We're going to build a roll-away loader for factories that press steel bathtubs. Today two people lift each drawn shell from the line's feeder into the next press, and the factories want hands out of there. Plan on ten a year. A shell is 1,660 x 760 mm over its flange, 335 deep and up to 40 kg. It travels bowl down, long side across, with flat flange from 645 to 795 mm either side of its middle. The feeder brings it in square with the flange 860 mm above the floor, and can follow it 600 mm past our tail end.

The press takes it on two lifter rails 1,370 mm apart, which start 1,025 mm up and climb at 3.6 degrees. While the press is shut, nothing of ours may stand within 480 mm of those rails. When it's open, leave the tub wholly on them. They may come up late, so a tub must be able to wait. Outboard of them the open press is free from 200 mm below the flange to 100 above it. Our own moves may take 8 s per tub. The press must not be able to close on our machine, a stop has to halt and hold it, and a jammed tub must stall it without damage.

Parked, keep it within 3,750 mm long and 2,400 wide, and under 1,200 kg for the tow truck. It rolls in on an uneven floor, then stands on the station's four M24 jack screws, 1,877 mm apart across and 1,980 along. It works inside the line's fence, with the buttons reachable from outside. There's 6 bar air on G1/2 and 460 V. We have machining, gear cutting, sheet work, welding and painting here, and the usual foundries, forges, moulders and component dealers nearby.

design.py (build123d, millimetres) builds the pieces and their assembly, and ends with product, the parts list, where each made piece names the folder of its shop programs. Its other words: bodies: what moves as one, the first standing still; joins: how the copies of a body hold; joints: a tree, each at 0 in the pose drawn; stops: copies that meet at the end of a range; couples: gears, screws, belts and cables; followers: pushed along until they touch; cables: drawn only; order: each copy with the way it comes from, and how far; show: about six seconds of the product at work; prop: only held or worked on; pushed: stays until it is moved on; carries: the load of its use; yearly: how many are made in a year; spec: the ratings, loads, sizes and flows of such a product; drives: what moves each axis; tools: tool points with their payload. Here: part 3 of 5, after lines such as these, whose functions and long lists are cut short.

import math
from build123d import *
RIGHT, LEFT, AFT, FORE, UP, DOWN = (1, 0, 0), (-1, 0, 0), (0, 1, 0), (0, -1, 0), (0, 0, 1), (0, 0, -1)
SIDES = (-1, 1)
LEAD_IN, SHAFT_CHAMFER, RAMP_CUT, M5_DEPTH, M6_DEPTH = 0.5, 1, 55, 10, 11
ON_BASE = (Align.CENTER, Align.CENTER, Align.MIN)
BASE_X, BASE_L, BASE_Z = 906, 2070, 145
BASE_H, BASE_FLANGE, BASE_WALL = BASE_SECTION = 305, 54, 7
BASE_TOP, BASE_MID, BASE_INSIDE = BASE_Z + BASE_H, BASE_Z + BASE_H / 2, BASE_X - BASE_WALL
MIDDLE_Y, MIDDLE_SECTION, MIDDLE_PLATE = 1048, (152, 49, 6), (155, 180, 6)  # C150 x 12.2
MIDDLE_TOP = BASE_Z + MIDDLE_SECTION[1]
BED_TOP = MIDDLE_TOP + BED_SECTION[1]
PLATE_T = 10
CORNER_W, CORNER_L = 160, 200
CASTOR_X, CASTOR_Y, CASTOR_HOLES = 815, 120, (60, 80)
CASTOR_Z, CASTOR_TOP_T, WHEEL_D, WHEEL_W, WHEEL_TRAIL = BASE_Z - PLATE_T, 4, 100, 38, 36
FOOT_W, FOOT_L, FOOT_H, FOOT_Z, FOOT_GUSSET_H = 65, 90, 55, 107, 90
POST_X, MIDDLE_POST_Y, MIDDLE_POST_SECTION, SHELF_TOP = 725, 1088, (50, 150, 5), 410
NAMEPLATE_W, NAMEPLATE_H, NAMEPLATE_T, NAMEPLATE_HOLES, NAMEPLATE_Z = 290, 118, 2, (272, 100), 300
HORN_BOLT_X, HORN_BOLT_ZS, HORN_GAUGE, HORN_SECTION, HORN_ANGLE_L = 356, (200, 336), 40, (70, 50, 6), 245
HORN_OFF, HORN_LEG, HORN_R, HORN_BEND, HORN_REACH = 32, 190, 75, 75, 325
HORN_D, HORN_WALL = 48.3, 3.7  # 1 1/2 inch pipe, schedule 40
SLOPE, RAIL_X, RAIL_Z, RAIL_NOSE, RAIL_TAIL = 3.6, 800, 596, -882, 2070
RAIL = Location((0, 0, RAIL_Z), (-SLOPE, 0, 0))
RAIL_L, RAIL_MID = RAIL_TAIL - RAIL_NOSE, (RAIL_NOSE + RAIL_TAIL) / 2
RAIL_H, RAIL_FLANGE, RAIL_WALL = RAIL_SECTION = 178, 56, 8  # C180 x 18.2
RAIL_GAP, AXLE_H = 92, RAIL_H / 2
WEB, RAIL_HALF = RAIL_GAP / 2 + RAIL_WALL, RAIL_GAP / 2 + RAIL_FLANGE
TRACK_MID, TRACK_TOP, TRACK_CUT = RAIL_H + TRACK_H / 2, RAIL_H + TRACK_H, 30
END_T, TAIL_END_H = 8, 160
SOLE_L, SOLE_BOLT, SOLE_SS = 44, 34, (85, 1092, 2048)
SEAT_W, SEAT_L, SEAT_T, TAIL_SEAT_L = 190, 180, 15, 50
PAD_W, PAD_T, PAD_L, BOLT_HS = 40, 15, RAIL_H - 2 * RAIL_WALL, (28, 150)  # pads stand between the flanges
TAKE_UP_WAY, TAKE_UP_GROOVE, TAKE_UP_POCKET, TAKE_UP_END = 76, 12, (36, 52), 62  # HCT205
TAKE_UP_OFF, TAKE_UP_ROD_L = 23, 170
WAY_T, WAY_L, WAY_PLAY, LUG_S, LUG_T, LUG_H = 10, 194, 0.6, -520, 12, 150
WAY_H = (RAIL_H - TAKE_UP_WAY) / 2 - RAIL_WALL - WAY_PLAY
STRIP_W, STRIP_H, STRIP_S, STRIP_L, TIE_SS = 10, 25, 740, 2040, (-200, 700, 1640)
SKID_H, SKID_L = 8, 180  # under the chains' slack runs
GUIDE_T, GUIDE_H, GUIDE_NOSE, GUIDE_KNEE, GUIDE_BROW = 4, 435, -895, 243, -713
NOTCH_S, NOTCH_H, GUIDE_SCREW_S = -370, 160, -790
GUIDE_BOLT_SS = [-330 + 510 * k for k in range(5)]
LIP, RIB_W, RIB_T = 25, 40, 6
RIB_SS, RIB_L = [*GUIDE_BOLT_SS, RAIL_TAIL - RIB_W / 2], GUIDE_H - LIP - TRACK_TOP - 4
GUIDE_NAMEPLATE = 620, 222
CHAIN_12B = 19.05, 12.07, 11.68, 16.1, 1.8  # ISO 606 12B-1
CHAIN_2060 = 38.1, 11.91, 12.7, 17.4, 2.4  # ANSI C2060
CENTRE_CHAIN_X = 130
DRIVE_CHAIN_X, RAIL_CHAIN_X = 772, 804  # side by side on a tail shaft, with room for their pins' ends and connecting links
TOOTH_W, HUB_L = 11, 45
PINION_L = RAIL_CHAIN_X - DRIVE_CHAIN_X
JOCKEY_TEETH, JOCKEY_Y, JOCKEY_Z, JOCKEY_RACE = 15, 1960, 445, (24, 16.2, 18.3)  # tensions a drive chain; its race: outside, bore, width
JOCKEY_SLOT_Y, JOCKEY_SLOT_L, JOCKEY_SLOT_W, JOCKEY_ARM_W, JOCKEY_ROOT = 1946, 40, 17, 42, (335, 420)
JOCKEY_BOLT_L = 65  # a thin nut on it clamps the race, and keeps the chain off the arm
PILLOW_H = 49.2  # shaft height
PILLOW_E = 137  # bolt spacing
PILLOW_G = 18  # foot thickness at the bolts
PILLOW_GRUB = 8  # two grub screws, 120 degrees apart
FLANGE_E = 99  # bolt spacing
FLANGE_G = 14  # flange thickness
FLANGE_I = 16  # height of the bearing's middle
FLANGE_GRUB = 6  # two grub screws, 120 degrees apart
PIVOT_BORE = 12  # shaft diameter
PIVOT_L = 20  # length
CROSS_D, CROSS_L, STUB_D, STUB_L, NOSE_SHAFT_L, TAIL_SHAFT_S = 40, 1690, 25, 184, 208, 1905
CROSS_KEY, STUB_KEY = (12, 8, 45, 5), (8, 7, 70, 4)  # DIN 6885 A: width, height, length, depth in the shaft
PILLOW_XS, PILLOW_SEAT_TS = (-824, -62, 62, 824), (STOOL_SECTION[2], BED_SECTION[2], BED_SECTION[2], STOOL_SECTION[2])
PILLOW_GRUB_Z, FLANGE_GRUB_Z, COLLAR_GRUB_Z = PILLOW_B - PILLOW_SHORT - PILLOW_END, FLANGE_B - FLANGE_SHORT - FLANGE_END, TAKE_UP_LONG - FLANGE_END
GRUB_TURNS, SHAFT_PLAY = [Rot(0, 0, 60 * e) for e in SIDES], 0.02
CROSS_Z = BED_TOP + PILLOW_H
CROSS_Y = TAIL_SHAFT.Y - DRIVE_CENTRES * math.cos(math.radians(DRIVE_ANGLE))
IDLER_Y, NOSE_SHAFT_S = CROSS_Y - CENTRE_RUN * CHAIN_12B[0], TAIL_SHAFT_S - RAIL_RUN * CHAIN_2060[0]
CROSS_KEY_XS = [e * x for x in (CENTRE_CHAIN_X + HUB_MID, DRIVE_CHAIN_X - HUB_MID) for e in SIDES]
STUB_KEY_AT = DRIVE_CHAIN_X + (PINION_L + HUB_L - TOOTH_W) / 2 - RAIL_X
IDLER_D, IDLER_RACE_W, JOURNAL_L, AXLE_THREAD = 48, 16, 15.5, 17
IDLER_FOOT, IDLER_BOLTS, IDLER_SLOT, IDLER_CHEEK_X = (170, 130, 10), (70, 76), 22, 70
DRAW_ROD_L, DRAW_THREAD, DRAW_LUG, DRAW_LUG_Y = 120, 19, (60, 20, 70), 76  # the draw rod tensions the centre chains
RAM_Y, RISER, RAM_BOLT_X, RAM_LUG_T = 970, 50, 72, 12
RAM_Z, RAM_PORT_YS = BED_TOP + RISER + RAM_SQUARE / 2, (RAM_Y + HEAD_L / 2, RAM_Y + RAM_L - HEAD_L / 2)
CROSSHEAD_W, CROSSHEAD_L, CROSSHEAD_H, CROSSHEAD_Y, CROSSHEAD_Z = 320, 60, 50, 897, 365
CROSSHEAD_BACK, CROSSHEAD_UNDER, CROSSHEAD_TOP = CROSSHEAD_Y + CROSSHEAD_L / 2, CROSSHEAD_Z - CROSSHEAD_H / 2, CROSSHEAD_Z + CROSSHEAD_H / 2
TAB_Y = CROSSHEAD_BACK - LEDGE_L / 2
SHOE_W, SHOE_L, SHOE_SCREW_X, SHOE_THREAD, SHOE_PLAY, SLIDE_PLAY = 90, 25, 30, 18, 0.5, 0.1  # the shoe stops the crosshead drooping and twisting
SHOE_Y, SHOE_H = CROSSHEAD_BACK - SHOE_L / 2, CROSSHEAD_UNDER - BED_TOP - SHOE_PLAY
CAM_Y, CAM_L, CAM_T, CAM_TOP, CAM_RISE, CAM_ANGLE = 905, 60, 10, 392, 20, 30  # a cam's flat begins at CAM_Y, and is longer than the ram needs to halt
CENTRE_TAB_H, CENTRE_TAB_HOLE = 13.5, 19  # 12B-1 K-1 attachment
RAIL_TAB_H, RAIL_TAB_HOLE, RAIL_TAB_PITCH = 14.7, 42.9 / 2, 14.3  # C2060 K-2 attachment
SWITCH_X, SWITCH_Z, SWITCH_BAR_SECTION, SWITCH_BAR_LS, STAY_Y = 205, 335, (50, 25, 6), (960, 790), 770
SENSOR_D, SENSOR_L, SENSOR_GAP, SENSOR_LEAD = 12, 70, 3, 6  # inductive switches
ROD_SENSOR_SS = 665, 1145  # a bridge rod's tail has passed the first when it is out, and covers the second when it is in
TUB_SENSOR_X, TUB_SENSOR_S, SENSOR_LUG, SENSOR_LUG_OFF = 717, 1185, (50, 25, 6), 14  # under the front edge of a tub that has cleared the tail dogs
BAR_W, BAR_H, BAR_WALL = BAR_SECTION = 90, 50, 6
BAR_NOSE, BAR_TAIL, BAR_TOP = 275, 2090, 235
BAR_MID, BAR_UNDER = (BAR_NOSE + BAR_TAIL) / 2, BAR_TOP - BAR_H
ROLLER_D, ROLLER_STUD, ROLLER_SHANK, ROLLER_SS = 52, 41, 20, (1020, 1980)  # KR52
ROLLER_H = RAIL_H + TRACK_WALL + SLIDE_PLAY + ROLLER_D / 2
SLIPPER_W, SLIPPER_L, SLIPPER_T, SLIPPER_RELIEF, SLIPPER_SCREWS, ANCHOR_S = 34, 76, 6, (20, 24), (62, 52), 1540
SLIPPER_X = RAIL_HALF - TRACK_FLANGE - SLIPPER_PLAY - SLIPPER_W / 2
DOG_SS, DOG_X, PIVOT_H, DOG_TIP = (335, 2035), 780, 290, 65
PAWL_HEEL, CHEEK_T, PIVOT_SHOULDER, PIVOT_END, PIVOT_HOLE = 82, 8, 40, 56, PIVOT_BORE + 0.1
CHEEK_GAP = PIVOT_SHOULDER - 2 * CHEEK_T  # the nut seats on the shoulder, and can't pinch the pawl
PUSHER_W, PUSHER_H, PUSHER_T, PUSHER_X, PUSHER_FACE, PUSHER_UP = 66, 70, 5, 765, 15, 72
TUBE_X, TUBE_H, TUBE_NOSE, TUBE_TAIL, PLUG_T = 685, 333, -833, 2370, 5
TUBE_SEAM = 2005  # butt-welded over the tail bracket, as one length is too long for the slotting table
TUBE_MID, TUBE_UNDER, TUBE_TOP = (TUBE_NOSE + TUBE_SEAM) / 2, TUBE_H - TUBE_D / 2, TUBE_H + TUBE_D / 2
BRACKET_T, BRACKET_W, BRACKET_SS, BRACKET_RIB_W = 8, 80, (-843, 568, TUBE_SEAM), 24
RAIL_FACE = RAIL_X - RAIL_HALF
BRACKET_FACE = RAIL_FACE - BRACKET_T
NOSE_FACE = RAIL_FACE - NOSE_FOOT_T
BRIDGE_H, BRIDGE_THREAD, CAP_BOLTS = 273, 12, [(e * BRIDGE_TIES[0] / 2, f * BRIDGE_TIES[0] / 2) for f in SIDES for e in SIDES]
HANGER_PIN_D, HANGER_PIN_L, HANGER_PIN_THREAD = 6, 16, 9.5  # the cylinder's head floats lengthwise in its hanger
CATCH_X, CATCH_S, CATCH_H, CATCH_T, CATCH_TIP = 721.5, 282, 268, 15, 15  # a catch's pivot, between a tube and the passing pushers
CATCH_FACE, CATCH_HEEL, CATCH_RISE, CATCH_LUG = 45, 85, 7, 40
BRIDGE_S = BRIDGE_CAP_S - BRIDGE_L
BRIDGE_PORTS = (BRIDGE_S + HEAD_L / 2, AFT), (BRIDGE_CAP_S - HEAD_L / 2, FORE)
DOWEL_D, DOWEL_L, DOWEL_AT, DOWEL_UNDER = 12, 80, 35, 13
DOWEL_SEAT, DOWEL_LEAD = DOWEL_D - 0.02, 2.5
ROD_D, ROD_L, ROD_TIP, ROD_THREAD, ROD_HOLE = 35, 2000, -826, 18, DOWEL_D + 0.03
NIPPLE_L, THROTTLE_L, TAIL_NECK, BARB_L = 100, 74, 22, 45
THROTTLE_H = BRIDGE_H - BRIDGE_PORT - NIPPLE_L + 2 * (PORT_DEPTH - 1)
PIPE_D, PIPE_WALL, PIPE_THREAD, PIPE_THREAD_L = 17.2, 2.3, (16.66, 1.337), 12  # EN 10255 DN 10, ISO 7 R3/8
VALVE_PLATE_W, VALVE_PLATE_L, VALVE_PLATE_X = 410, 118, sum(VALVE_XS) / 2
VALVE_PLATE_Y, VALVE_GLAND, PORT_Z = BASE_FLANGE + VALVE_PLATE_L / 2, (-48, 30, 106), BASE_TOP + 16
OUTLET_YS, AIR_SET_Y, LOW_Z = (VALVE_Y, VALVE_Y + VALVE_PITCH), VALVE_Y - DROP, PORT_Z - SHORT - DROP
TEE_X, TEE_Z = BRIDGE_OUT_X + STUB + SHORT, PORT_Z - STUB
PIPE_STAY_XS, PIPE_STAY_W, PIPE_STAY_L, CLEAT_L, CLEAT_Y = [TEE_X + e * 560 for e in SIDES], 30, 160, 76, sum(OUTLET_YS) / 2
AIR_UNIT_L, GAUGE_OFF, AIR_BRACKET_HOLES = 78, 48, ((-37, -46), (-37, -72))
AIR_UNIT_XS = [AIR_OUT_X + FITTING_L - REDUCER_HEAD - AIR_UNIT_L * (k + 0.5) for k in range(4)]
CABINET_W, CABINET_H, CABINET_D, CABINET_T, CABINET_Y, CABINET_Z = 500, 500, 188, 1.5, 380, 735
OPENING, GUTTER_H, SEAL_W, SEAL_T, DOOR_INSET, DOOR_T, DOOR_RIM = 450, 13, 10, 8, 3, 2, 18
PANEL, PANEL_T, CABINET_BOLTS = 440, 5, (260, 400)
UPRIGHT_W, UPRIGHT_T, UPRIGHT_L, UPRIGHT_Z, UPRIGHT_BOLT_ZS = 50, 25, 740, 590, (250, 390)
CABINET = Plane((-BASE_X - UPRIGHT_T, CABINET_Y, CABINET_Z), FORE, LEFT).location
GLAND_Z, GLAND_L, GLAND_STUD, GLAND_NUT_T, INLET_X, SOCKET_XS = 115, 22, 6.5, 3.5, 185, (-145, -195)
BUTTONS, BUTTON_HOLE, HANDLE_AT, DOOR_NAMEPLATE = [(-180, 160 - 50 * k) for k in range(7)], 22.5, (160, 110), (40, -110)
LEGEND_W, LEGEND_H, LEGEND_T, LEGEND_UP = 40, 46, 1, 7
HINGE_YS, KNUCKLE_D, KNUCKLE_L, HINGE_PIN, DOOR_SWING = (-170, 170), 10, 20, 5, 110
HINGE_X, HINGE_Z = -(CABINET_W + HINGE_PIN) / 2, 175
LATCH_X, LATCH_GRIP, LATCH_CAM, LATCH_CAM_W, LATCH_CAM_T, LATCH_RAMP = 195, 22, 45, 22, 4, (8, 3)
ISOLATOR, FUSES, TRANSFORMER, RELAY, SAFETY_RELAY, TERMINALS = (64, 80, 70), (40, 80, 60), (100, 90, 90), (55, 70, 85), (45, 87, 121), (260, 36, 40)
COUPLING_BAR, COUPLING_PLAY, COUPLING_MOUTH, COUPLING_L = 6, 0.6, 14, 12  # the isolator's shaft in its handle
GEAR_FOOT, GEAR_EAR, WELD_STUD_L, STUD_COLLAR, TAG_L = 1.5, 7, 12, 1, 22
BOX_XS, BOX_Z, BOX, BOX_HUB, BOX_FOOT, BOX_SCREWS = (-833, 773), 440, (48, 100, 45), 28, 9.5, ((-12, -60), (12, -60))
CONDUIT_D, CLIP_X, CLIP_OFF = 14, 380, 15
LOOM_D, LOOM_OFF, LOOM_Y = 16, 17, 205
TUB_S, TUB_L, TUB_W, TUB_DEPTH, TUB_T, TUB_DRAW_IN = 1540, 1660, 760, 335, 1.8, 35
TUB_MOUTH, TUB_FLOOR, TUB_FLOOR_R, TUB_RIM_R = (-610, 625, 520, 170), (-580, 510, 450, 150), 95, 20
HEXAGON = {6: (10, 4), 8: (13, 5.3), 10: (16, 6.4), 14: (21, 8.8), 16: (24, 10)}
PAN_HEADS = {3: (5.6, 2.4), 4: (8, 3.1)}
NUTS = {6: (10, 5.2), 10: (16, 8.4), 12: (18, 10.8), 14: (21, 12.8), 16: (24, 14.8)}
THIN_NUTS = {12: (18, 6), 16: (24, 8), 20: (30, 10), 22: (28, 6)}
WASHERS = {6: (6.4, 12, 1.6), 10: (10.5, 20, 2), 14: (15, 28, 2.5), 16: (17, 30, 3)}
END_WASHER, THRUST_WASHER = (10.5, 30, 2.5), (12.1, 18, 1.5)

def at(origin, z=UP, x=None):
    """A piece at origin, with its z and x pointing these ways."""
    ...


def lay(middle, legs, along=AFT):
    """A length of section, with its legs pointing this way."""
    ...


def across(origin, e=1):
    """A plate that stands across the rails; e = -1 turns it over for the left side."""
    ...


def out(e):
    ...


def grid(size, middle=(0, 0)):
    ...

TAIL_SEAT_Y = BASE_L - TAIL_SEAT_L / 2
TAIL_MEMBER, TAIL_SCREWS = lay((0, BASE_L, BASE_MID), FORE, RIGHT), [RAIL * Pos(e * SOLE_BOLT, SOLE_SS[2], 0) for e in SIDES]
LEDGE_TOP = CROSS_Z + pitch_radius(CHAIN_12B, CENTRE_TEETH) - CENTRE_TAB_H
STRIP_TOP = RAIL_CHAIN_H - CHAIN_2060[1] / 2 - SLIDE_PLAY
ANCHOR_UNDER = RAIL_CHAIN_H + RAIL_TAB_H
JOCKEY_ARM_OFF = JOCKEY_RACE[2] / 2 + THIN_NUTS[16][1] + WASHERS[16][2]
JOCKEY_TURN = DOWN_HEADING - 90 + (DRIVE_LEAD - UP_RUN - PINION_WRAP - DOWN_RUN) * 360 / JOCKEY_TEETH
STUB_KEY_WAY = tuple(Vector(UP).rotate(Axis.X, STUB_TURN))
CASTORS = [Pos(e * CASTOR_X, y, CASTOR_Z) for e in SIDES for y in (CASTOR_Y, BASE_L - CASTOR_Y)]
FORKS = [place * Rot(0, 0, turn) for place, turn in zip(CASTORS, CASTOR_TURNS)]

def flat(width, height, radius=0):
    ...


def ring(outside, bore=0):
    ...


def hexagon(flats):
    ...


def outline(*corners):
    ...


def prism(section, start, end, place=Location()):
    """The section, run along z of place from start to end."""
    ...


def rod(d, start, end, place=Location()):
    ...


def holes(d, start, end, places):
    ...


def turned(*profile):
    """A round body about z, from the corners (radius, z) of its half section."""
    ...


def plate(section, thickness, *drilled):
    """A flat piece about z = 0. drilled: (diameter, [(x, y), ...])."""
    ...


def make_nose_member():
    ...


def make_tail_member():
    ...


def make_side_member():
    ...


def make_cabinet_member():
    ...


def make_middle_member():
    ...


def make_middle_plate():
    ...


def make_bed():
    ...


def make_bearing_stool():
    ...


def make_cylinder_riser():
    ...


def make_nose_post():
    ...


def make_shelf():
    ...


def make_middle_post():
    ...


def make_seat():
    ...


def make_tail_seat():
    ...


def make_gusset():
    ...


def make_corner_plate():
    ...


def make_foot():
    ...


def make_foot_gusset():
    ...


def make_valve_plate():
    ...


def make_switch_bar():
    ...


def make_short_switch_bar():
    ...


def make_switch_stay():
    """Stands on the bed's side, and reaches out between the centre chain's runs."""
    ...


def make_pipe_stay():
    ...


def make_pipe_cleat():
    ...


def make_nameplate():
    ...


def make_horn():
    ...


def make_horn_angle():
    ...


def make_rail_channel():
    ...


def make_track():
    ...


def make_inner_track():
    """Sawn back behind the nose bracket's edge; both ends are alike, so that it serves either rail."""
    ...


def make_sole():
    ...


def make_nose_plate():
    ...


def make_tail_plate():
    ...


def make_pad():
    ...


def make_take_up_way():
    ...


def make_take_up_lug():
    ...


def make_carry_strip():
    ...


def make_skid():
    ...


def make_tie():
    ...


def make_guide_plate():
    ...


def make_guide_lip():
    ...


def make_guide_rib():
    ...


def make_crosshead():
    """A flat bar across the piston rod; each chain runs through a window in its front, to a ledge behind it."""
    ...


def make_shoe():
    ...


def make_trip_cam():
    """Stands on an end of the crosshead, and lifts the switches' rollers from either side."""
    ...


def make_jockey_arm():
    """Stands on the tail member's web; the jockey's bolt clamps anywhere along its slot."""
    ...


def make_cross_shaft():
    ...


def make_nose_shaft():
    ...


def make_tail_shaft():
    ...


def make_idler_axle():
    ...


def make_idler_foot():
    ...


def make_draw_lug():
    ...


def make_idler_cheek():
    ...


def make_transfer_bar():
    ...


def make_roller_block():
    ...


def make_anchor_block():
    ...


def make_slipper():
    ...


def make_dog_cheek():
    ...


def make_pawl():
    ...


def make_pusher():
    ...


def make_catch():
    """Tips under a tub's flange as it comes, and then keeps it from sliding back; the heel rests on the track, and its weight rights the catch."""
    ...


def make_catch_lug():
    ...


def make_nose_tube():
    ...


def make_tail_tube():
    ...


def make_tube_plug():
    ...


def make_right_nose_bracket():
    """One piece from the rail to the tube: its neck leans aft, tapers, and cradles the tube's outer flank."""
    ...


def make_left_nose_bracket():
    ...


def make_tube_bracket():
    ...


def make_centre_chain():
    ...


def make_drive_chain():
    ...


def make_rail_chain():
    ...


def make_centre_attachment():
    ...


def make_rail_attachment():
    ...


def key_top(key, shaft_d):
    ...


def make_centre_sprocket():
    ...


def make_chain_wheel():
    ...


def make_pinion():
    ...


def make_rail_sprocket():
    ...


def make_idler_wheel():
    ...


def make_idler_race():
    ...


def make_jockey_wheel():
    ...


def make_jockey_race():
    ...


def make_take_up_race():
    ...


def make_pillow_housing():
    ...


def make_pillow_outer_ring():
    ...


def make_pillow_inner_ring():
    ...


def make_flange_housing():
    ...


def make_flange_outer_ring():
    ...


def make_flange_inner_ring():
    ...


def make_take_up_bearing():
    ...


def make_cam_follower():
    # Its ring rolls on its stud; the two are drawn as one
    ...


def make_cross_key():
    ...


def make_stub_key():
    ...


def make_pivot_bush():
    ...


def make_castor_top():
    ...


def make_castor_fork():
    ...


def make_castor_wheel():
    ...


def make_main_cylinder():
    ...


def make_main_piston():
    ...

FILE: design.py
def make_door():
    """The enclosure's door, its face on z = 0."""
    width, height, half = CABINET_W - 2 * DOOR_INSET, CABINET_H - 2 * DOOR_INSET, KNUCKLE_L / 2 - SLIDE_PLAY
    with BuildPart() as door:
        add(prism(flat(width, height, 5), -DOOR_RIM, 0))
        fillet(door.edges().group_by(Axis.Z)[-1], DOOR_T)
        for y in HINGE_YS:
            pin = at((HINGE_X, y, HINGE_Z - CABINET_D), FORE)
            add([prism(section, -half, half, pin) for section in (ring(KNUCKLE_D), Pos(HINGE_PIN, 0) * flat(HINGE_PIN, HINGE_PIN))])
            add(rod(HINGE_PIN + SLIDE_PLAY, -half, half, pin), mode=Mode.SUBTRACT)
        add(prism(flat(width - 2 * DOOR_T, height - 2 * DOOR_T, 3), -DOOR_RIM, -DOOR_T), mode=Mode.SUBTRACT)
        with Locations(*BUTTONS, HANDLE_AT, (LATCH_X, 0)):
            Hole(BUTTON_HOLE / 2)
        with Locations(*grid(NAMEPLATE_HOLES, DOOR_NAMEPLATE)):
            Hole(3 / 2)
    return door.part


def make_door_seal():
    outer, inner = [OPENING + CABINET_T + e * SEAL_W for e in (1, -1)]
    return plate(flat(outer, outer, 8) - flat(inner, inner), SEAL_T)


def make_junction_box():
    width, height, depth = BOX
    with BuildPart() as box:
        add([prism(flat(width - 3, height - 3, 5), 0, depth - 3), prism(flat(width, height, 6), depth - 3, depth)])
        add(prism(flat(width - 6, 30, 5), 0, BOX_FOOT, Pos(0, -height / 2 - 4)))
        add(holes(22, -width / 2 - 8, width / 2 + 8, [at((0, e * BOX_HUB, 16), RIGHT) for e in SIDES]))
        add(rod(12, -width / 2 - 8, width / 2 + 8, at((0, 0, 16), RIGHT)))
        with Locations(*BOX_SCREWS):
            Hole(6.6 / 2)
    return box.part


def make_cable_gland():
    with BuildPart() as gland:
        add([rod(20, -GLAND_STUD, 0), prism(hexagon(24), 0, 6), rod(21, 6, 12), prism(hexagon(24), 12, GLAND_L)])
        Hole(11 / 2)
    return gland.part


def make_mains_inlet():
    with BuildPart() as inlet:
        add([rod(20, -GLAND_STUD, 0), prism(hexagon(30), 0, 6), rod(28, 6, 30)])
        add(rod(22, 12, 30), mode=Mode.SUBTRACT)
        with Locations((0, 0, 12)):
            with PolarLocations(6, 3):
                Cylinder(1.5, 12, align=ON_BASE)
    return inlet.part


def panel_socket(*circles):
    """circles: (radius, contacts)."""
    with BuildPart() as socket:
        add([rod(20, -GLAND_STUD, 0), prism(hexagon(26), 0, 6), rod(23, 6, 26)])
        for radius, contacts in circles:
            with Locations((0, 0, 12)):
                with PolarLocations(radius, contacts):
                    Cylinder(0.75, 14, align=ON_BASE, mode=Mode.SUBTRACT)
    return socket.part


def make_press_socket():
    return panel_socket((6.5, 9))


def make_line_socket():
    return panel_socket((7.5, 12), (4, 7))


def switchgear(width, height, depth):
    """A case with a step for its terminals at both ends, and two ears to screw it down."""
    with BuildPart() as case:
        Box(width, height, 0.7 * depth, align=ON_BASE)
        Box(width, height - 24, depth, align=ON_BASE)
        with Locations((0, 0, 0.7 * depth)):
            with GridLocations(20, height - 12, int(width // 20), 2):
                Cylinder(3.5, 2.5, align=ON_BASE)
        Box(width, height + 4 * GEAR_EAR, GEAR_FOOT, align=ON_BASE)
        with Locations(*[(0, e * (height / 2 + GEAR_EAR)) for e in SIDES]):
            Hole(4.5 / 2)
    return case.part


def make_isolator():
    with BuildPart() as isolator:
        add(switchgear(*ISOLATOR))
        add([rod(16.2, 50, ISOLATOR[2]), rod(40.2, 9.9, 50.1)], mode=Mode.SUBTRACT)
    return isolator.part


def make_isolator_shaft():
    tip = CABINET_D - CABINET_T - PANEL_T - COUPLING_MOUTH + COUPLING_L
    with BuildPart() as shaft:
        add([rod(40, 10, 50), rod(16, 50, ISOLATOR[2]), prism(flat(COUPLING_BAR, COUPLING_BAR), 50, tip)])
        chamfer(shaft.edges().group_by(Axis.Z)[-1], SHAFT_CHAMFER)
    return shaft.part


def make_fuse_holder():
    return switchgear(*FUSES)


def make_transformer():
    return switchgear(*TRANSFORMER)


def make_relay():
    return switchgear(*RELAY)


def make_safety_relay():
    return switchgear(*SAFETY_RELAY)


def make_timer():
    with BuildPart() as timer:
        add([switchgear(*RELAY), rod(30, RELAY[2], RELAY[2] + 12)])
    return timer.part


def make_terminal_strip():
    return switchgear(*TERMINALS)


def make_push_button():
    return turned((0, -16), (11, -16), (11, 0), (15, 0), (15, 12), (11, 12), (11, 17), (0, 17))


def make_stop_button():
    return turned((0, -16), (11, -16), (11, 0), (15, 0), (15, 12), (9, 12), (9, 20), (20, 20), (20, 27), (12, 33), (0, 34))


def make_legend_plate():
    return plate(Pos(0, LEGEND_UP) * flat(LEGEND_W, LEGEND_H, 3), LEGEND_T, (BUTTON_HOLE, [(0, 0)]))


def make_contact_block():
    with BuildPart() as block:
        Box(32, 42, 48, align=ON_BASE)
        add(rod(22, 0, 15), mode=Mode.SUBTRACT)
    return block.part


def make_handle_plate():
    with BuildPart() as escutcheon:
        add([rod(22, -12, 0), prism(flat(40, 90, 6), 0, 10, Pos(0, -22))])
        Hole(14.2 / 2)
    return escutcheon.part


def make_handle_lever():
    with BuildPart() as lever:
        add([rod(18, -COUPLING_MOUTH, -12.1), rod(14, -13, 11), rod(24, 10.1, 30), prism(flat(18, 100, 8), 22, 34, Pos(0, -36))])
        add(prism(flat(COUPLING_BAR + COUPLING_PLAY, COUPLING_BAR + COUPLING_PLAY), -COUPLING_MOUTH, 4), mode=Mode.SUBTRACT)
    return lever.part


def make_earth_tag():
    with BuildPart() as tag:
        add([rod(12, 0, GEAR_FOOT), prism(flat(4, 12), 0, GEAR_FOOT, Pos(0, -6)), rod(5, 9, TAG_L, at((0, 0, 2), FORE))])
        Hole(6.4 / 2)
    return tag.part


def make_latch_housing():
    with BuildPart() as housing:
        add([rod(28, 0, 4), rod(22, 0.1 - LATCH_GRIP, 0), prism(hexagon(27), -DOOR_T - 6, -DOOR_T)])
        add([rod(18.2, -6, 4), rod(12.2, -LATCH_GRIP, 0)], mode=Mode.SUBTRACT)
    return housing.part


def make_latch_cam():
    """The latch's spindle, with a square for its key, and its tongue, whose ramps draw the door onto its seal."""
    half = [(LATCH_CAM_W / 2, -LATCH_CAM_T), (LATCH_CAM_W / 2, -LATCH_RAMP[1]), (LATCH_CAM_W / 2 - LATCH_RAMP[0], 0)]
    with BuildPart() as cam:
        add([prism(flat(8, 8), -4, 3), rod(18, -5.9, -4), rod(12, -LATCH_GRIP - LATCH_CAM_T, -4)])
        add(prism(outline(*half, *[(-x, z) for x, z in half[::-1]]), -10, LATCH_CAM, at((0, 0, -LATCH_GRIP), RIGHT)))
    return cam.part


def strap(d, off, high, hole):
    """A one-hole strap over a run that lies off its screw and this high."""
    run = at((0, -off, high), RIGHT)
    with BuildPart() as clip:
        add([rod(d + 2 * GEAR_FOOT, -6, 6, run), prism(flat(12, off + 6), 0, GEAR_FOOT, Pos(0, 3 - off / 2))])
        add(rod(d + 0.4, -6, 6, run), mode=Mode.SUBTRACT)
        split(bisect_by=Plane.XY)
        Hole(hole / 2)
    return clip.part


def make_conduit_clip():
    return strap(CONDUIT_D, CLIP_OFF, CONDUIT_D / 2, 4.3)


def make_loom_clamp():
    return strap(LOOM_D, LOOM_OFF, LOOM_D / 2 + 1, 6.4)


def make_gland_nut():
    return plate(hexagon(24), GLAND_NUT_T, (20, [(0, 0)]))


def make_handle_nut():
    return nut(22, THIN_NUTS)


# ---------------------------------------------------------------- bought: fasteners

def hexagon_head(flats, height):
    corner = flats / math.sqrt(3)
    lead = 0.8 * (corner - flats / 2)
    with BuildPart(mode=Mode.PRIVATE) as head:
        extrude(hexagon(flats), amount=height)
        add(turned((0, 0), (flats / 2 - 0.1, 0), (corner + 0.1, lead), (corner + 0.1, height - lead), (flats / 2 - 0.1, height), (0, height)), mode=Mode.INTERSECT)
    return head.part


def bolt(d, length):
    with BuildPart() as body:
        add([hexagon_head(*HEXAGON[d]), rod(d, -length, 0)])
    return body.part


def flanged_bolt(length):
    """DIN 6921 M10."""
    with BuildPart() as body:
        add([hexagon_head(15, 9.2), turned((0, -length), (5, -length), (5, 0), (11.15, 0), (11.15, 1.5), (7, 3), (0, 3))])
    return body.part


def cap_screw(d, length, head, key):
    with BuildPart() as body:
        add([rod(head, 0, d), rod(d, -length, 0)])
        add(prism(hexagon(key), 0.45 * d, d), mode=Mode.SUBTRACT)
    return body.part


def nut(d, sizes=NUTS):
    with BuildPart() as body:
        add(hexagon_head(*sizes[d]))
        Hole(d / 2)
    return body.part


def washer(bore, outside, thickness):
    with BuildPart() as body:
        extrude(ring(outside, bore), amount=thickness)
    return body.part


def pan_screw(d, length):
    head, high = PAN_HEADS[d]
    with BuildPart() as screw:
        add(turned((0, -length), (d / 2, -length), (d / 2, 0), (head / 2, 0), (head / 2, 0.55 * high), (0.32 * head, high), (0, high)))
        add([prism(flat(d, 0.22 * d), 0.45 * high, high), prism(flat(0.22 * d, d), 0.45 * high, high)], mode=Mode.SUBTRACT)
    return screw.part


def set_screw(length, d=6):
    with BuildPart() as screw:
        add(turned((0, -length), (0.4 * d, -length), (d / 2, 0.1 * d - length), (d / 2, 0), (0, 0)))
        add(prism(hexagon(d / 2), -d / 2, 0), mode=Mode.SUBTRACT)
    return screw.part

def make_pivot_screw():
    with BuildPart() as screw:
        add([rod(18, 0, 9), rod(PIVOT_BORE - 0.04, -PIVOT_SHOULDER, 0), rod(10, -PIVOT_END, -PIVOT_SHOULDER)])
        add(prism(hexagon(6), 4, 9), mode=Mode.SUBTRACT)
    return screw.part


def make_hanger_screw():
    with BuildPart() as screw:
        add([rod(10, 0, 4.5), rod(HANGER_PIN_D - 0.03, -HANGER_PIN_L, 0), rod(5, -HANGER_PIN_L - HANGER_PIN_THREAD, -HANGER_PIN_L)])
        add(prism(hexagon(3), 2, 4.5), mode=Mode.SUBTRACT)
    return screw.part


def lock_nut(d):
    flats, high = NUTS[d]
    with BuildPart() as body:
        add([nut(d), turned((d / 2, high), (0.47 * flats, high), (0.4 * flats, high + 0.3 * d), (d / 2, high + 0.3 * d))])
    return body.part


def make_weld_stud():
    return turned((0, 0), (3.75, 0), (3.75, STUD_COLLAR), (2.7, STUD_COLLAR), (2.7, 2), (3, 2), (3, WELD_STUD_L - 0.6), (2.4, WELD_STUD_L), (0, WELD_STUD_L))


def threaded_rod(d, length):
    return turned((0, -length), (d / 2, -length), (d / 2, 0), (0, 0))


def make_dowel():
    r = DOWEL_D / 2
    with BuildPart() as pin:
        add(turned((0, 0), (r - DOWEL_LEAD * math.tan(math.radians(15)), 0), (r, DOWEL_LEAD), (r, DOWEL_L), (0, DOWEL_L)))
        fillet(pin.edges().sort_by(Axis.Z)[-1], 1)
    return pin.part


# ---------------------------------------------------------------- the work

def tub_form(inset, top):
    """The tub filled up to top, inset from its outside."""
    with BuildPart(mode=Mode.PRIVATE) as form:
        for (start, end, width, corner), z in ((TUB_FLOOR, inset - TUB_DEPTH), (TUB_MOUTH, inset)):
            with BuildSketch(Plane.XY.offset(z)):
                with Locations(((start + end) / 2, 0)):
                    RectangleRounded(end - start - 2 * inset, width - 2 * inset, corner - inset)
        loft()
        fillet(form.edges().group_by(Axis.Z)[0], TUB_FLOOR_R - inset)
        add(prism(flat(2 * TUB_L, 2 * TUB_W), inset, top))
        rim = form.faces().filter_by(Plane.XY).sort_by(Axis.Z)[1].inner_wires()[0]
        fillet(rim.edges(), TUB_RIM_R + inset)
    return form.part


def make_tub():
    corners = [(-TUB_L / 2, -TUB_W / 2), (TUB_L / 2, -TUB_W / 2), (TUB_L / 2, TUB_W / 2), (-TUB_L / 2, TUB_W / 2)]
    with BuildPart() as tub:
        add(tub_form(0, 10))
        add(tub_form(TUB_T, 20), mode=Mode.SUBTRACT)
        with BuildSketch():
            with BuildLine():
                for a, b in zip(corners, corners[1:] + corners[:1]):
                    SagittaArc(a, b, TUB_DRAW_IN)
            make_face()
        extrude(amount=2 * TUB_DEPTH, both=True, mode=Mode.INTERSECT)
    return tub.part


# ---------------------------------------------------------------- assembly; left copies come before right ones

def on_rail(e, x, s, h, z=UP, x_way=None):
    return RAIL * at((e * x, s, h), z, x_way)


def on_cross_shaft(x, e=1):
    return at((x, CROSS_Y, CROSS_Z), out(e), UP)


def on_stub_shaft(e, x, s):
    return on_rail(e, x, s, AXLE_H, out(e), STUB_KEY_WAY)


def grub(place, radius, z, length=10):
    """A set screw in a hub, its tip on what lies at radius."""
    return place * at((radius + length, 0, z), RIGHT)


WEBS = [(e, f) for e in SIDES for f in SIDES]  # side, then inner or outer web
ENDS = [(e, f, (1 - f) * BASE_L / 2) for e in SIDES for f in (1, -1)]
PILLOWS = [at((x, CROSS_Y, BED_TOP), UP, FORE if x > 0 else AFT) for x in PILLOW_XS]
PILLOW_FEET = [Pos(x, CROSS_Y + e * PILLOW_E / 2, BED_TOP + PILLOW_G) for x in PILLOW_XS for e in SIDES]
FLANGES = [on_rail(e, RAIL_X + f * WEB, TAIL_SHAFT_S, AXLE_H, out(e * f), UP) for e, f in WEBS]
FLANGE_FEET = [place * Pos(e * FLANGE_E / 2, 0, FLANGE_G) for place in FLANGES for e in SIDES]
TAKE_UPS = [on_rail(e, RAIL_X + f * (WEB + TAKE_UP_OFF), NOSE_SHAFT_S, AXLE_H, out(e * f)) for e, f in WEBS]
TAKE_UP_RACES = [place * Rot(0, 0, 180) for place in TAKE_UPS]
PILLOW_RINGS = [place * at((0, 0, PILLOW_H), FORE, UP) for place in PILLOWS]
FLANGE_RINGS = [place * Pos(0, 0, FLANGE_I) for place in FLANGES]
PILLOW_GRUBS = [grub(place * turn, CROSS_D / 2, PILLOW_GRUB_Z, 8) for place in PILLOW_RINGS for turn in GRUB_TURNS]
FLANGE_GRUBS = [grub(place * turn, STUB_D / 2, FLANGE_GRUB_Z, 6) for place in FLANGE_RINGS for turn in GRUB_TURNS]
COLLAR_GRUBS = [grub(place, STUB_D / 2, COLLAR_GRUB_Z, 6) for place in TAKE_UP_RACES]
CENTRE_SPROCKETS = [on_cross_shaft(e * CENTRE_CHAIN_X, e) for e in SIDES]
CHAIN_WHEELS = [on_cross_shaft(e * DRIVE_CHAIN_X, -e) for e in SIDES]
PINIONS = [on_stub_shaft(e, DRIVE_CHAIN_X, TAIL_SHAFT_S) for e in SIDES]
RAIL_SPROCKETS = [on_stub_shaft(e, RAIL_CHAIN_X, s) for e in SIDES for s in (NOSE_SHAFT_S, TAIL_SHAFT_S)]
IDLERS = [at((e * CENTRE_CHAIN_X, IDLER_Y, CROSS_Z), out(e), UP) for e in SIDES]
IDLER_FEET = [Pos(x, y, BED_TOP + IDLER_FOOT[2]) for x, y in grid(IDLER_BOLTS, (0, IDLER_Y))]
JOCKEYS = [at((e * DRIVE_CHAIN_X, JOCKEY_Y, JOCKEY_Z), out(e), tuple(Vector(AFT).rotate(Axis.X, JOCKEY_TURN))) for e in SIDES]
CENTRE_TABS = [at((e * CENTRE_CHAIN_X, TAB_Y, LEDGE_TOP), UP, out(f)) for e, f in WEBS]
RAIL_TABS = [on_rail(e, RAIL_CHAIN_X, ANCHOR_S, ANCHOR_UNDER, DOWN, out(f)) for e, f in WEBS]
UNDER_SLIPPERS = [on_rail(e, x, s, BAR_UNDER - SLIPPER_T, DOWN) for e in SIDES for block in ROLLER_SS for x, s in grid(SLIPPER_SCREWS, (RAIL_X, block))]
DOGS = [(e, s) for e in SIDES for s in DOG_SS]
BRIDGES = [on_rail(e, TUBE_X, BRIDGE_S, BRIDGE_H, FORE, LEFT) for e in SIDES]
ROD_SENSORS = [on_rail(e, TUBE_X, s, TUBE_H - ROD_D / 2 - SENSOR_GAP) for e in SIDES for s in ROD_SENSOR_SS]
TUB_SENSOR = on_rail(-1, TUB_SENSOR_X, TUB_SENSOR_S, TUBE_TOP - SENSOR_GAP)
SENSOR_SEATS = [*[on_rail(e, TUBE_X, s, TUBE_UNDER, DOWN) for e in SIDES for s in ROD_SENSOR_SS], on_rail(-1, TUB_SENSOR_X, TUB_SENSOR_S, TUBE_UNDER - SENSOR_LUG[2], DOWN, AFT)]
THROTTLES = [on_rail(e, TUBE_X, s, THROTTLE_H, DOWN, FORE) for e in SIDES for s, _ in BRIDGE_PORTS]
HOSE_TAILS = [on_rail(e, TUBE_X, s, THROTTLE_H - THROTTLE_L - TAIL_NECK, UP, barb) for e in SIDES for s, barb in BRIDGE_PORTS]
NAMEPLATES = [across((0, 0, NAMEPLATE_Z)), across((0, BASE_L, NAMEPLATE_Z), -1), on_rail(1, BASE_X, *GUIDE_NAMEPLATE, RIGHT), CABINET * Pos(*DOOR_NAMEPLATE, CABINET_D)]
AIR_UNITS = [Pos(x, AIR_SET_Y, PORT_Z) for x in AIR_UNIT_XS]
GAUGE = AIR_UNITS[1] * at((0, -GAUGE_OFF, 0), FORE)
DOOR, ON_PANEL = CABINET * Pos(0, 0, CABINET_D), CABINET * Pos(0, 0, CABINET_T + PANEL_T)
UNDER_CABINET = CABINET * at((0, -CABINET_H / 2, GLAND_Z), FORE)
TAIL_GLAND = at((BOX_XS[0], BASE_L - BASE_WALL, BOX_Z - BOX_HUB), FORE)
EARTHS = [CABINET * at((140, CABINET_T - CABINET_H / 2, 60), AFT), ON_PANEL * Pos(150, -130), DOOR * at((-40, 140, -DOOR_T), DOWN),
          at((-BASE_INSIDE, CABINET_Y - 60, sum(UPRIGHT_BOLT_ZS) / 2), RIGHT, FORE)]  # cabinet, panel, door and base
LOOM_STUDS = [DOOR * at((-150, LOOM_Y - LOOM_OFF, -DOOR_T), DOWN), CABINET * at((CABINET_T - CABINET_W / 2, -110, 120), RIGHT, FORE)]

if __name__ == "__main__":
    def copies(piece, places):
        return [place * piece for place in places]

    assembly = Compound(children=[
        lay((0, 0, BASE_MID), AFT, LEFT) * make_nose_member(),  # Nose member-1
        TAIL_MEMBER * make_tail_member(),  # Tail member-1
        lay((-BASE_X, BASE_L / 2, BASE_MID), RIGHT) * make_cabinet_member(),  # Cabinet member-1
        lay((BASE_X, BASE_L / 2, BASE_MID), LEFT) * make_side_member(),  # Side member-1
        lay((0, MIDDLE_Y, MIDDLE_TOP), DOWN, RIGHT) * make_middle_member(),  # Middle member-1
        *copies(make_middle_plate(), [Pos(e * (BASE_INSIDE - MIDDLE_PLATE[0] / 2), MIDDLE_Y, MIDDLE_TOP + MIDDLE_PLATE[2] / 2) for e in SIDES]),  # Middle plate
        lay((0, BASE_L / 2, BED_TOP), DOWN) * make_bed(),  # Bed-1
        *copies(make_bearing_stool(), [lay((e * BASE_INSIDE, CROSS_Y, BED_TOP), out(-e), (0, e, 0)) for e in SIDES]),  # Bearing stool
        *copies(make_cylinder_riser(), [lay((0, y, BED_TOP + RISER / 2), UP, RIGHT) for y in RAM_PORT_YS]),  # Cylinder riser
        *copies(make_nose_post(), [Pos(e * (POST_X + RAIL_H / 2), 0, BASE_TOP) for e in SIDES]),  # Nose post
        *copies(make_shelf(), [lay((e * (POST_X + BASE_INSIDE) / 2, MIDDLE_POST_Y, SHELF_TOP), DOWN, RIGHT) for e in SIDES]),  # Shelf
        *copies(make_middle_post(), [Pos(e * (POST_X + MIDDLE_POST_SECTION[0] / 2), MIDDLE_POST_Y, SHELF_TOP) for e in SIDES]),  # Middle post
        *copies(make_seat(), [on_rail(e, RAIL_X, s, -PLATE_T - SEAT_T / 2) for e in SIDES for s in SOLE_SS[:2]]),  # Seat
        *copies(make_tail_seat(), [Pos(e * RAIL_X, TAIL_SEAT_Y, BASE_TOP) for e in SIDES]),  # Tail seat
        *copies(make_gusset(), [across((e * POST_X, PLATE_T / 2, BASE_TOP), e) for e in SIDES]),  # Gusset
        *copies(make_corner_plate(), [at((e * (BASE_X - CORNER_W / 2), y + f * CORNER_L / 2, BASE_Z - PLATE_T / 2), (0, 0, e * f), out(e)) for e, f, y in ENDS]),  # Corner plate
        *copies(make_foot(), [Pos(e * (BASE_X + FOOT_W / 2), y + f * FOOT_L / 2, FOOT_Z + FOOT_H / 2) for e, f, y in ENDS]),  # Foot
        *copies(make_foot_gusset(), [across((e * BASE_X, y + f * (FOOT_L - PLATE_T / 2), FOOT_Z + FOOT_H), e) for e, f, y in ENDS]),  # Foot gusset
        Pos(VALVE_PLATE_X, VALVE_PLATE_Y, BASE_TOP - PLATE_T / 2) * make_valve_plate(),  # Valve plate-1
        lay((-SWITCH_X, BASE_WALL + SWITCH_BAR_LS[0] / 2, SWITCH_Z), DOWN) * make_switch_bar(),  # Switch bar-1
        lay((SWITCH_X, BASE_WALL + SWITCH_BAR_LS[1] / 2, SWITCH_Z), DOWN) * make_short_switch_bar(),  # Short switch bar-1
        *copies(make_switch_stay(), [across((e * SWITCH_X, STAY_Y, BED_TOP), e) for e in SIDES]),  # Switch stay
        *copies(make_pipe_stay(), [lay((x, BASE_WALL + PIPE_STAY_L / 2, TEE_Z - (PIPE_D + PLATE_T) / 2), UP) for x in PIPE_STAY_XS]),  # Pipe stay
        *copies(make_pipe_cleat(), [lay((x, CLEAT_Y, TEE_Z + (PIPE_D + PLATE_T) / 2), UP) for x in PIPE_STAY_XS]),  # Pipe cleat
        *copies(cap_screw(6, 35, 10, 5), [Pos(x, CLEAT_Y, TEE_Z + PIPE_D / 2 + PLATE_T) for x in PIPE_STAY_XS]),  # Cleat screw
        *copies(make_castor_top(), CASTORS),  # Castor top
        *copies(make_castor_fork(), FORKS),  # Castor fork
        *copies(make_castor_wheel(), [place * at((WHEEL_TRAIL, 0, WHEEL_D / 2 - CASTOR_Z), AFT) for place in FORKS]),  # Castor wheel
        *copies(bolt(8, 12), [place * Pos(x, y, -CASTOR_TOP_T) * Rot(180, 0, 0) for place in CASTORS for x, y in grid(CASTOR_HOLES)]),  # Castor bolt
        *copies(make_nameplate(), [place * Pos(0, 0, NAMEPLATE_T / 2) for place in NAMEPLATES]),  # Nameplate
        *copies(pan_screw(3, 5), [place * Pos(x, y, NAMEPLATE_T) for place in NAMEPLATES for x, y in grid(NAMEPLATE_HOLES)]),  # Nameplate screw
        *copies(make_horn_angle(), [lay((e * HORN_BOLT_X + HORN_GAUGE, BASE_L, BASE_Z + HORN_ANGLE_L / 2), AFT, DOWN) for e in SIDES]),  # Horn angle
        *copies(make_horn(), [Pos(e * HORN_BOLT_X + HORN_GAUGE + HORN_D / 2, BASE_L + HORN_OFF, BASE_Z) for e in SIDES]),  # Horn
        *copies(cap_screw(10, 25, 16, 8), [at((e * HORN_BOLT_X, BASE_L + HORN_SECTION[2], z), AFT) for e in SIDES for z in HORN_BOLT_ZS]),  # Horn screw
        *copies(lock_nut(10), [at((e * HORN_BOLT_X, BASE_L - BASE_WALL, z), FORE) for e in SIDES for z in HORN_BOLT_ZS]),  # Horn nut

        *copies(make_rail_channel(), [RAIL * lay((e * (RAIL_X + f * RAIL_GAP / 2), RAIL_MID, AXLE_H), out(e * f)) for e, f in WEBS]),  # Rail channel
        *copies(make_track(), [RAIL * lay((e * (RAIL_X + RAIL_HALF), RAIL_MID, TRACK_MID), out(-e)) for e in SIDES]),  # Track
        *copies(make_inner_track(), [on_rail(e, RAIL_FACE, RAIL_MID, TRACK_MID, UP, out(e)) for e in SIDES]),  # Inner track
        *copies(make_catch_lug(), [on_rail(e, CATCH_X + (HANGER_PIN_L + PLATE_T) / 2, CATCH_S, TRACK_TOP + CATCH_LUG / 2, RIGHT) for e in SIDES]),  # Catch lug
        *copies(make_catch(), [on_rail(e, CATCH_X, CATCH_S, CATCH_H, RIGHT) for e in SIDES]),  # Catch
        *copies(make_sole(), [on_rail(e, RAIL_X, s, -PLATE_T / 2) for e in SIDES for s in SOLE_SS]),  # Sole
        *copies(make_nose_plate(), [on_rail(e, RAIL_X, RAIL_NOSE + END_T / 2, AXLE_H, FORE) for e in SIDES]),  # Nose plate
        *copies(make_tail_plate(), [on_rail(e, RAIL_X, RAIL_TAIL - END_T / 2, TAIL_END_H / 2, FORE) for e in SIDES]),  # Tail plate
        *copies(make_pad(), [RAIL * lay((e * (RAIL_X + f * (RAIL_HALF - PAD_T / 2)), s, AXLE_H), RIGHT, UP) for e, f in WEBS for s in (GUIDE_BOLT_SS if f > 0 else BRACKET_SS)]),  # Pad
        *copies(make_take_up_way(), [place * Pos(LUG_S - NOSE_SHAFT_S - (LUG_T + WAY_L) / 2, e * (AXLE_H - RAIL_WALL - WAY_H / 2)) for place in TAKE_UPS for e in SIDES]),  # Take up way
        *copies(make_take_up_lug(), [on_rail(e, RAIL_X + f * (WEB + TAKE_UP_OFF), LUG_S, AXLE_H, FORE) for e, f in WEBS]),  # Take up lug
        *copies(make_tie(), [RAIL * lay((e * RAIL_X, s, STRIP_TOP - STRIP_H - STRIP_W / 2), UP, RIGHT) for e in SIDES for s in TIE_SS]),  # Tie
        *copies(make_carry_strip(), [RAIL * lay((e * RAIL_CHAIN_X, STRIP_S, STRIP_TOP - STRIP_H / 2), RIGHT) for e in SIDES]),  # Carry strip
        *copies(make_skid(), [place * Pos(0, 0, SKID_H / 2) for e in SIDES for place in (*[on_rail(e, RAIL_CHAIN_X, s, 0) for s in SOLE_SS[:2]], Pos(e * CENTRE_CHAIN_X, MIDDLE_Y, MIDDLE_TOP))]),  # Skid
        *copies(cap_screw(12, 25, 18, 10), [on_rail(e, RAIL_X + f * SOLE_BOLT, s, 0) for e, f in WEBS for s in SOLE_SS]),  # Rail screw
        *copies(make_guide_plate(), [on_rail(e, BASE_X - GUIDE_T / 2, 0, 0, RIGHT) for e in SIDES]),  # Guide plate
        *copies(make_guide_lip(), [RAIL * lay((e * (RAIL_X + RAIL_HALF - LIP), (GUIDE_BROW + RAIL_TAIL) / 2, GUIDE_H), out(e), (0, -e, 0)) for e in SIDES]),  # Guide lip
        *copies(make_guide_rib(), [RAIL * lay((e * (RAIL_X + RAIL_HALF - RIB_T / 2), s, GUIDE_H - LIP - RIB_L / 2), RIGHT, UP) for e in SIDES for s in RIB_SS]),  # Guide rib
        *copies(flanged_bolt(20), [on_rail(e, BASE_X, s, h, out(e)) for e in SIDES for s in GUIDE_BOLT_SS for h in BOLT_HS]),  # Guide bolt
        *copies(bolt(6, 10), [on_rail(e, BASE_X, GUIDE_SCREW_S, TRACK_MID, out(e)) for e in SIDES]),  # Guide nose bolt

        at((0, RAM_Y, RAM_Z), FORE) * make_main_cylinder(),  # Main cylinder-1
        at((0, RAM_Y, RAM_Z), FORE) * make_main_piston(),  # Main piston-1
        *copies(cap_screw(12, 30, 18, 10), [Pos(e * RAM_BOLT_X, y, BED_TOP + RISER + RAM_LUG_T) for e in SIDES for y in RAM_PORT_YS]),  # Cylinder screw
        at((0, CROSSHEAD_BACK, RAM_Z), AFT) * nut(20, THIN_NUTS),  # Ram nut-1
        Pos(0, CROSSHEAD_Y, CROSSHEAD_Z) * make_crosshead(),  # Crosshead-1
        Pos(0, SHOE_Y, CROSSHEAD_UNDER) * make_shoe(),  # Shoe-1
        *copies(cap_screw(8, 65, 13, 6), [Pos(e * SHOE_SCREW_X, SHOE_Y, CROSSHEAD_TOP) for e in SIDES]),  # Shoe screw
        *copies(make_trip_cam(), [at((e * (CROSSHEAD_W + CAM_T) / 2, CAM_Y, CAM_TOP), RIGHT) for e in SIDES]),  # Trip cam
        *copies(make_centre_attachment(), CENTRE_TABS),  # Centre attachment
        *copies(cap_screw(6, 10, 10, 5), [place * Pos(CENTRE_TAB_HOLE, 0, CHAIN_12B[4]) for place in CENTRE_TABS]),  # Crosshead screw
        Pos(0, IDLER_Y, BED_TOP + IDLER_FOOT[2] / 2) * make_idler_foot(),  # Idler foot-1
        *copies(make_idler_cheek(), [at((e * IDLER_CHEEK_X, IDLER_Y, CROSS_Z), RIGHT) for e in SIDES]),  # Idler cheek
        at((0, IDLER_Y, CROSS_Z), RIGHT) * make_idler_axle(),  # Idler axle-1
        *copies(make_idler_wheel(), IDLERS),  # Idler wheel
        *copies(make_idler_race(), IDLERS),  # Idler race
        *copies(washer(*END_WASHER), [place * Pos(0, 0, IDLER_RACE_W / 2) for place in IDLERS]),  # Axle washer
        *copies(bolt(10, 16), [place * Pos(0, 0, IDLER_RACE_W / 2 + END_WASHER[2]) for place in IDLERS]),  # Axle bolt
        *copies(washer(*WASHERS[10]), IDLER_FEET),  # Idler washer
        *copies(bolt(10, 25), [place * Pos(0, 0, WASHERS[10][2]) for place in IDLER_FEET]),  # Idler bolt
        Pos(0, DRAW_LUG_Y, BED_TOP) * make_draw_lug(),  # Draw lug-1
        at((0, IDLER_Y - IDLER_D / 2 + DRAW_THREAD - 3, CROSS_Z), AFT) * threaded_rod(12, DRAW_ROD_L),  # Draw rod-1
        *copies(nut(12), [at((0, DRAW_LUG_Y + e * DRAW_LUG[1] / 2, CROSS_Z), (0, e, 0)) for e in SIDES]),  # Draw nut

        on_cross_shaft(0) * make_cross_shaft(),  # Cross shaft-1
        *copies(make_cross_key(), [on_cross_shaft(x) * Pos(CROSS_D / 2 - CROSS_KEY[3], 0) for x in CROSS_KEY_XS]),  # Cross key
        *copies(make_centre_sprocket(), CENTRE_SPROCKETS),  # Centre sprocket
        *copies(make_chain_wheel(), CHAIN_WHEELS),  # Chain wheel
        *copies(set_screw(10), [grub(place, key_top(CROSS_KEY, CROSS_D), HUB_L / 2) for place in CENTRE_SPROCKETS + CHAIN_WHEELS]),  # Cross set screw
        *copies(make_pillow_housing(), PILLOWS),  # Pillow housing
        *copies(make_pillow_outer_ring(), PILLOWS),  # Pillow outer ring
        *copies(make_pillow_inner_ring(), PILLOW_RINGS),  # Pillow inner ring
        *copies(set_screw(8, PILLOW_GRUB), PILLOW_GRUBS),  # Pillow set screw
        *copies(washer(*WASHERS[14]), PILLOW_FEET),  # Pillow washer
        *copies(bolt(14, 50), [place * Pos(0, 0, WASHERS[14][2]) for place in PILLOW_FEET]),  # Pillow bolt
        *copies(lock_nut(14), [place * at((0, 0, -PILLOW_G - PILLOW_SEAT_TS[k // 2]), DOWN, AFT) for k, place in enumerate(PILLOW_FEET)]),  # Pillow nut
        *copies(make_nose_shaft(), [on_stub_shaft(e, RAIL_X, NOSE_SHAFT_S) for e in SIDES]),  # Nose shaft
        *copies(make_tail_shaft(), [on_stub_shaft(e, RAIL_X, TAIL_SHAFT_S) for e in SIDES]),  # Tail shaft
        *copies(make_stub_key(), [on_stub_shaft(e, RAIL_X + STUB_KEY_AT, TAIL_SHAFT_S) * Pos(STUB_D / 2 - STUB_KEY[3], 0) for e in SIDES]),  # Stub key
        *copies(make_pinion(), PINIONS),  # Pinion
        *copies(set_screw(10), [grub(place, key_top(STUB_KEY, STUB_D), PINION_L / 2) for place in PINIONS]),  # Pinion set screw
        *copies(make_rail_sprocket(), RAIL_SPROCKETS),  # Rail sprocket
        *copies(set_screw(10), [grub(place, seat, HUB_L / 2) for place, seat in zip(RAIL_SPROCKETS, 2 * [STUB_D / 2, key_top(STUB_KEY, STUB_D)])]),  # Sprocket set screw
        *copies(make_flange_housing(), FLANGES),  # Flange housing
        *copies(make_flange_outer_ring(), FLANGES),  # Flange outer ring
        *copies(make_flange_inner_ring(), FLANGE_RINGS),  # Flange inner ring
        *copies(washer(*WASHERS[14]), FLANGE_FEET),  # Flange washer
        *copies(bolt(14, 25), [place * Pos(0, 0, WASHERS[14][2]) for place in FLANGE_FEET]),  # Flange bolt
        *copies(make_take_up_bearing(), TAKE_UPS),  # Take up bearing
        *copies(make_take_up_race(), TAKE_UP_RACES),  # Take up race
        *copies(set_screw(6, FLANGE_GRUB), FLANGE_GRUBS),  # Insert set screw
        *copies(set_screw(6, FLANGE_GRUB), COLLAR_GRUBS),  # Collar set screw
        *copies(threaded_rod(16, TAKE_UP_ROD_L), [place * at((TAKE_UP_POCKET[0] + 1, 0, 0), LEFT) for place in TAKE_UPS]),  # Take up screw
        *copies(nut(16), [place * at((TAKE_UP_POCKET[1], 0, 0), LEFT) for place in TAKE_UPS]),  # Pocket nut
        *copies(nut(16, THIN_NUTS), [place * at((TAKE_UP_END, 0, 0), RIGHT) for place in TAKE_UPS]),  # Jam nut
        *copies(nut(16), [place * at((LUG_S - NOSE_SHAFT_S + e * LUG_T / 2, 0, 0), out(e)) for place in TAKE_UPS for e in SIDES]),  # Take up nut
        *copies(make_jockey_arm(), [at((e * (DRIVE_CHAIN_X + JOCKEY_ARM_OFF + PLATE_T / 2), JOCKEY_SLOT_Y, JOCKEY_Z), RIGHT) for e in SIDES]),  # Jockey arm
        *copies(make_jockey_wheel(), JOCKEYS),  # Jockey wheel
        *copies(make_jockey_race(), JOCKEYS),  # Jockey race
        *copies(nut(16, THIN_NUTS), [place * Pos(0, 0, JOCKEY_RACE[2] / 2) for place in JOCKEYS]),  # Race nut
        *copies(washer(*WASHERS[16]), [place * Pos(0, 0, JOCKEY_ARM_OFF + z) for place in JOCKEYS for z in (-WASHERS[16][2], PLATE_T)]),  # Jockey washer
        *copies(bolt(16, JOCKEY_BOLT_L), [place * at((0, 0, -JOCKEY_RACE[2] / 2), DOWN) for place in JOCKEYS]),  # Jockey bolt
        *copies(lock_nut(16), [place * Pos(0, 0, JOCKEY_ARM_OFF + PLATE_T + WASHERS[16][2]) for place in JOCKEYS]),  # Jockey nut
        *copies(make_centre_chain(), [at((e * CENTRE_CHAIN_X, IDLER_Y, CROSS_Z), RIGHT) for e in SIDES]),  # Centre chain
        *copies(make_drive_chain(), [at((e * DRIVE_CHAIN_X, CROSS_Y, CROSS_Z), RIGHT) for e in SIDES]),  # Drive chain
        *copies(make_rail_chain(), [on_rail(e, RAIL_CHAIN_X, NOSE_SHAFT_S, AXLE_H, RIGHT) for e in SIDES]),  # Rail chain

        *copies(make_transfer_bar(), [RAIL * lay((e * RAIL_X, BAR_MID, BAR_TOP), DOWN) for e in SIDES]),  # Transfer bar
        *copies(make_roller_block(), [on_rail(e, RAIL_X, s, BAR_UNDER) for e in SIDES for s in ROLLER_SS]),  # Roller block
        *copies(make_anchor_block(), [on_rail(e, RAIL_X, ANCHOR_S, ANCHOR_UNDER, UP, out(e)) for e in SIDES]),  # Anchor block
        *copies(make_cam_follower(), [on_rail(e, RAIL_X + f * BAR_W / 2, s, ROLLER_H, out(e * f)) for e, f in WEBS for s in ROLLER_SS]),  # Cam follower
        *copies(make_slipper(), [on_rail(e, RAIL_X + f * SLIPPER_X, s, BAR_UNDER - SLIPPER_T / 2, UP, out(e * f)) for e, f in WEBS for s in ROLLER_SS]),  # Slipper
        *copies(washer(*WASHERS[6]), UNDER_SLIPPERS),  # Slipper washer
        *copies(cap_screw(6, 16, 10, 5), [place * Pos(0, 0, WASHERS[6][2]) for place in UNDER_SLIPPERS]),  # Slipper screw
        *copies(make_rail_attachment(), RAIL_TABS),  # Rail attachment
        *copies(cap_screw(5, 10, 8.5, 4), [place * Pos(RAIL_TAB_HOLE, e * RAIL_TAB_PITCH / 2, CHAIN_2060[4]) for place in RAIL_TABS for e in SIDES]),  # Anchor screw
        *copies(make_dog_cheek(), [on_rail(e, DOG_X + f * (CHEEK_GAP + CHEEK_T) / 2, s, PIVOT_H, RIGHT) for e, s in DOGS for f in SIDES]),  # Dog cheek
        *copies(make_pawl(), [on_rail(e, DOG_X, s, PIVOT_H, RIGHT) for e, s in DOGS]),  # Pawl
        *copies(make_pivot_bush(), [on_rail(e, DOG_X - PIVOT_L / 2, s, PIVOT_H, out(e)) for e, s in DOGS]),  # Pivot bush
        *copies(washer(*THRUST_WASHER), [on_rail(e, DOG_X + f * CHEEK_GAP / 2, s, PIVOT_H, out(-e * f)) for e, s in DOGS for f in SIDES]),  # Thrust washer
        *copies(make_pusher(), [RAIL * across((e * PUSHER_X, s - PUSHER_FACE + PUSHER_T / 2, PIVOT_H + PUSHER_UP), e) for e, s in DOGS]),  # Pusher
        *copies(make_pivot_screw(), [on_rail(e, DOG_X - PIVOT_SHOULDER / 2, s, PIVOT_H, out(-e)) for e, s in DOGS]),  # Pivot screw
        *copies(lock_nut(10), [on_rail(e, DOG_X + PIVOT_SHOULDER / 2, s, PIVOT_H, out(e)) for e, s in DOGS]),  # Pivot nut

        *copies(make_nose_tube(), [on_rail(e, TUBE_X, TUBE_MID, TUBE_H) for e in SIDES]),  # Nose tube
        *copies(make_tail_tube(), [on_rail(e, TUBE_X, (TUBE_SEAM + TUBE_TAIL) / 2, TUBE_H) for e in SIDES]),  # Tail tube
        *copies(make_tube_plug(), [on_rail(e, TUBE_X, TUBE_TAIL + PLUG_T / 2, TUBE_H, AFT) for e in SIDES]),  # Tube plug
        on_rail(-1, NOSE_FACE, BRACKET_SS[0], 0, RIGHT) * make_left_nose_bracket(),  # Left nose bracket-1
        on_rail(1, NOSE_FACE, BRACKET_SS[0], 0, RIGHT) * make_right_nose_bracket(),  # Right nose bracket-1
        *copies(make_tube_bracket(), [on_rail(e, BRACKET_FACE + BRACKET_T / 2, s, 0, RIGHT) for e in SIDES for s in BRACKET_SS[1:]]),  # Tube bracket
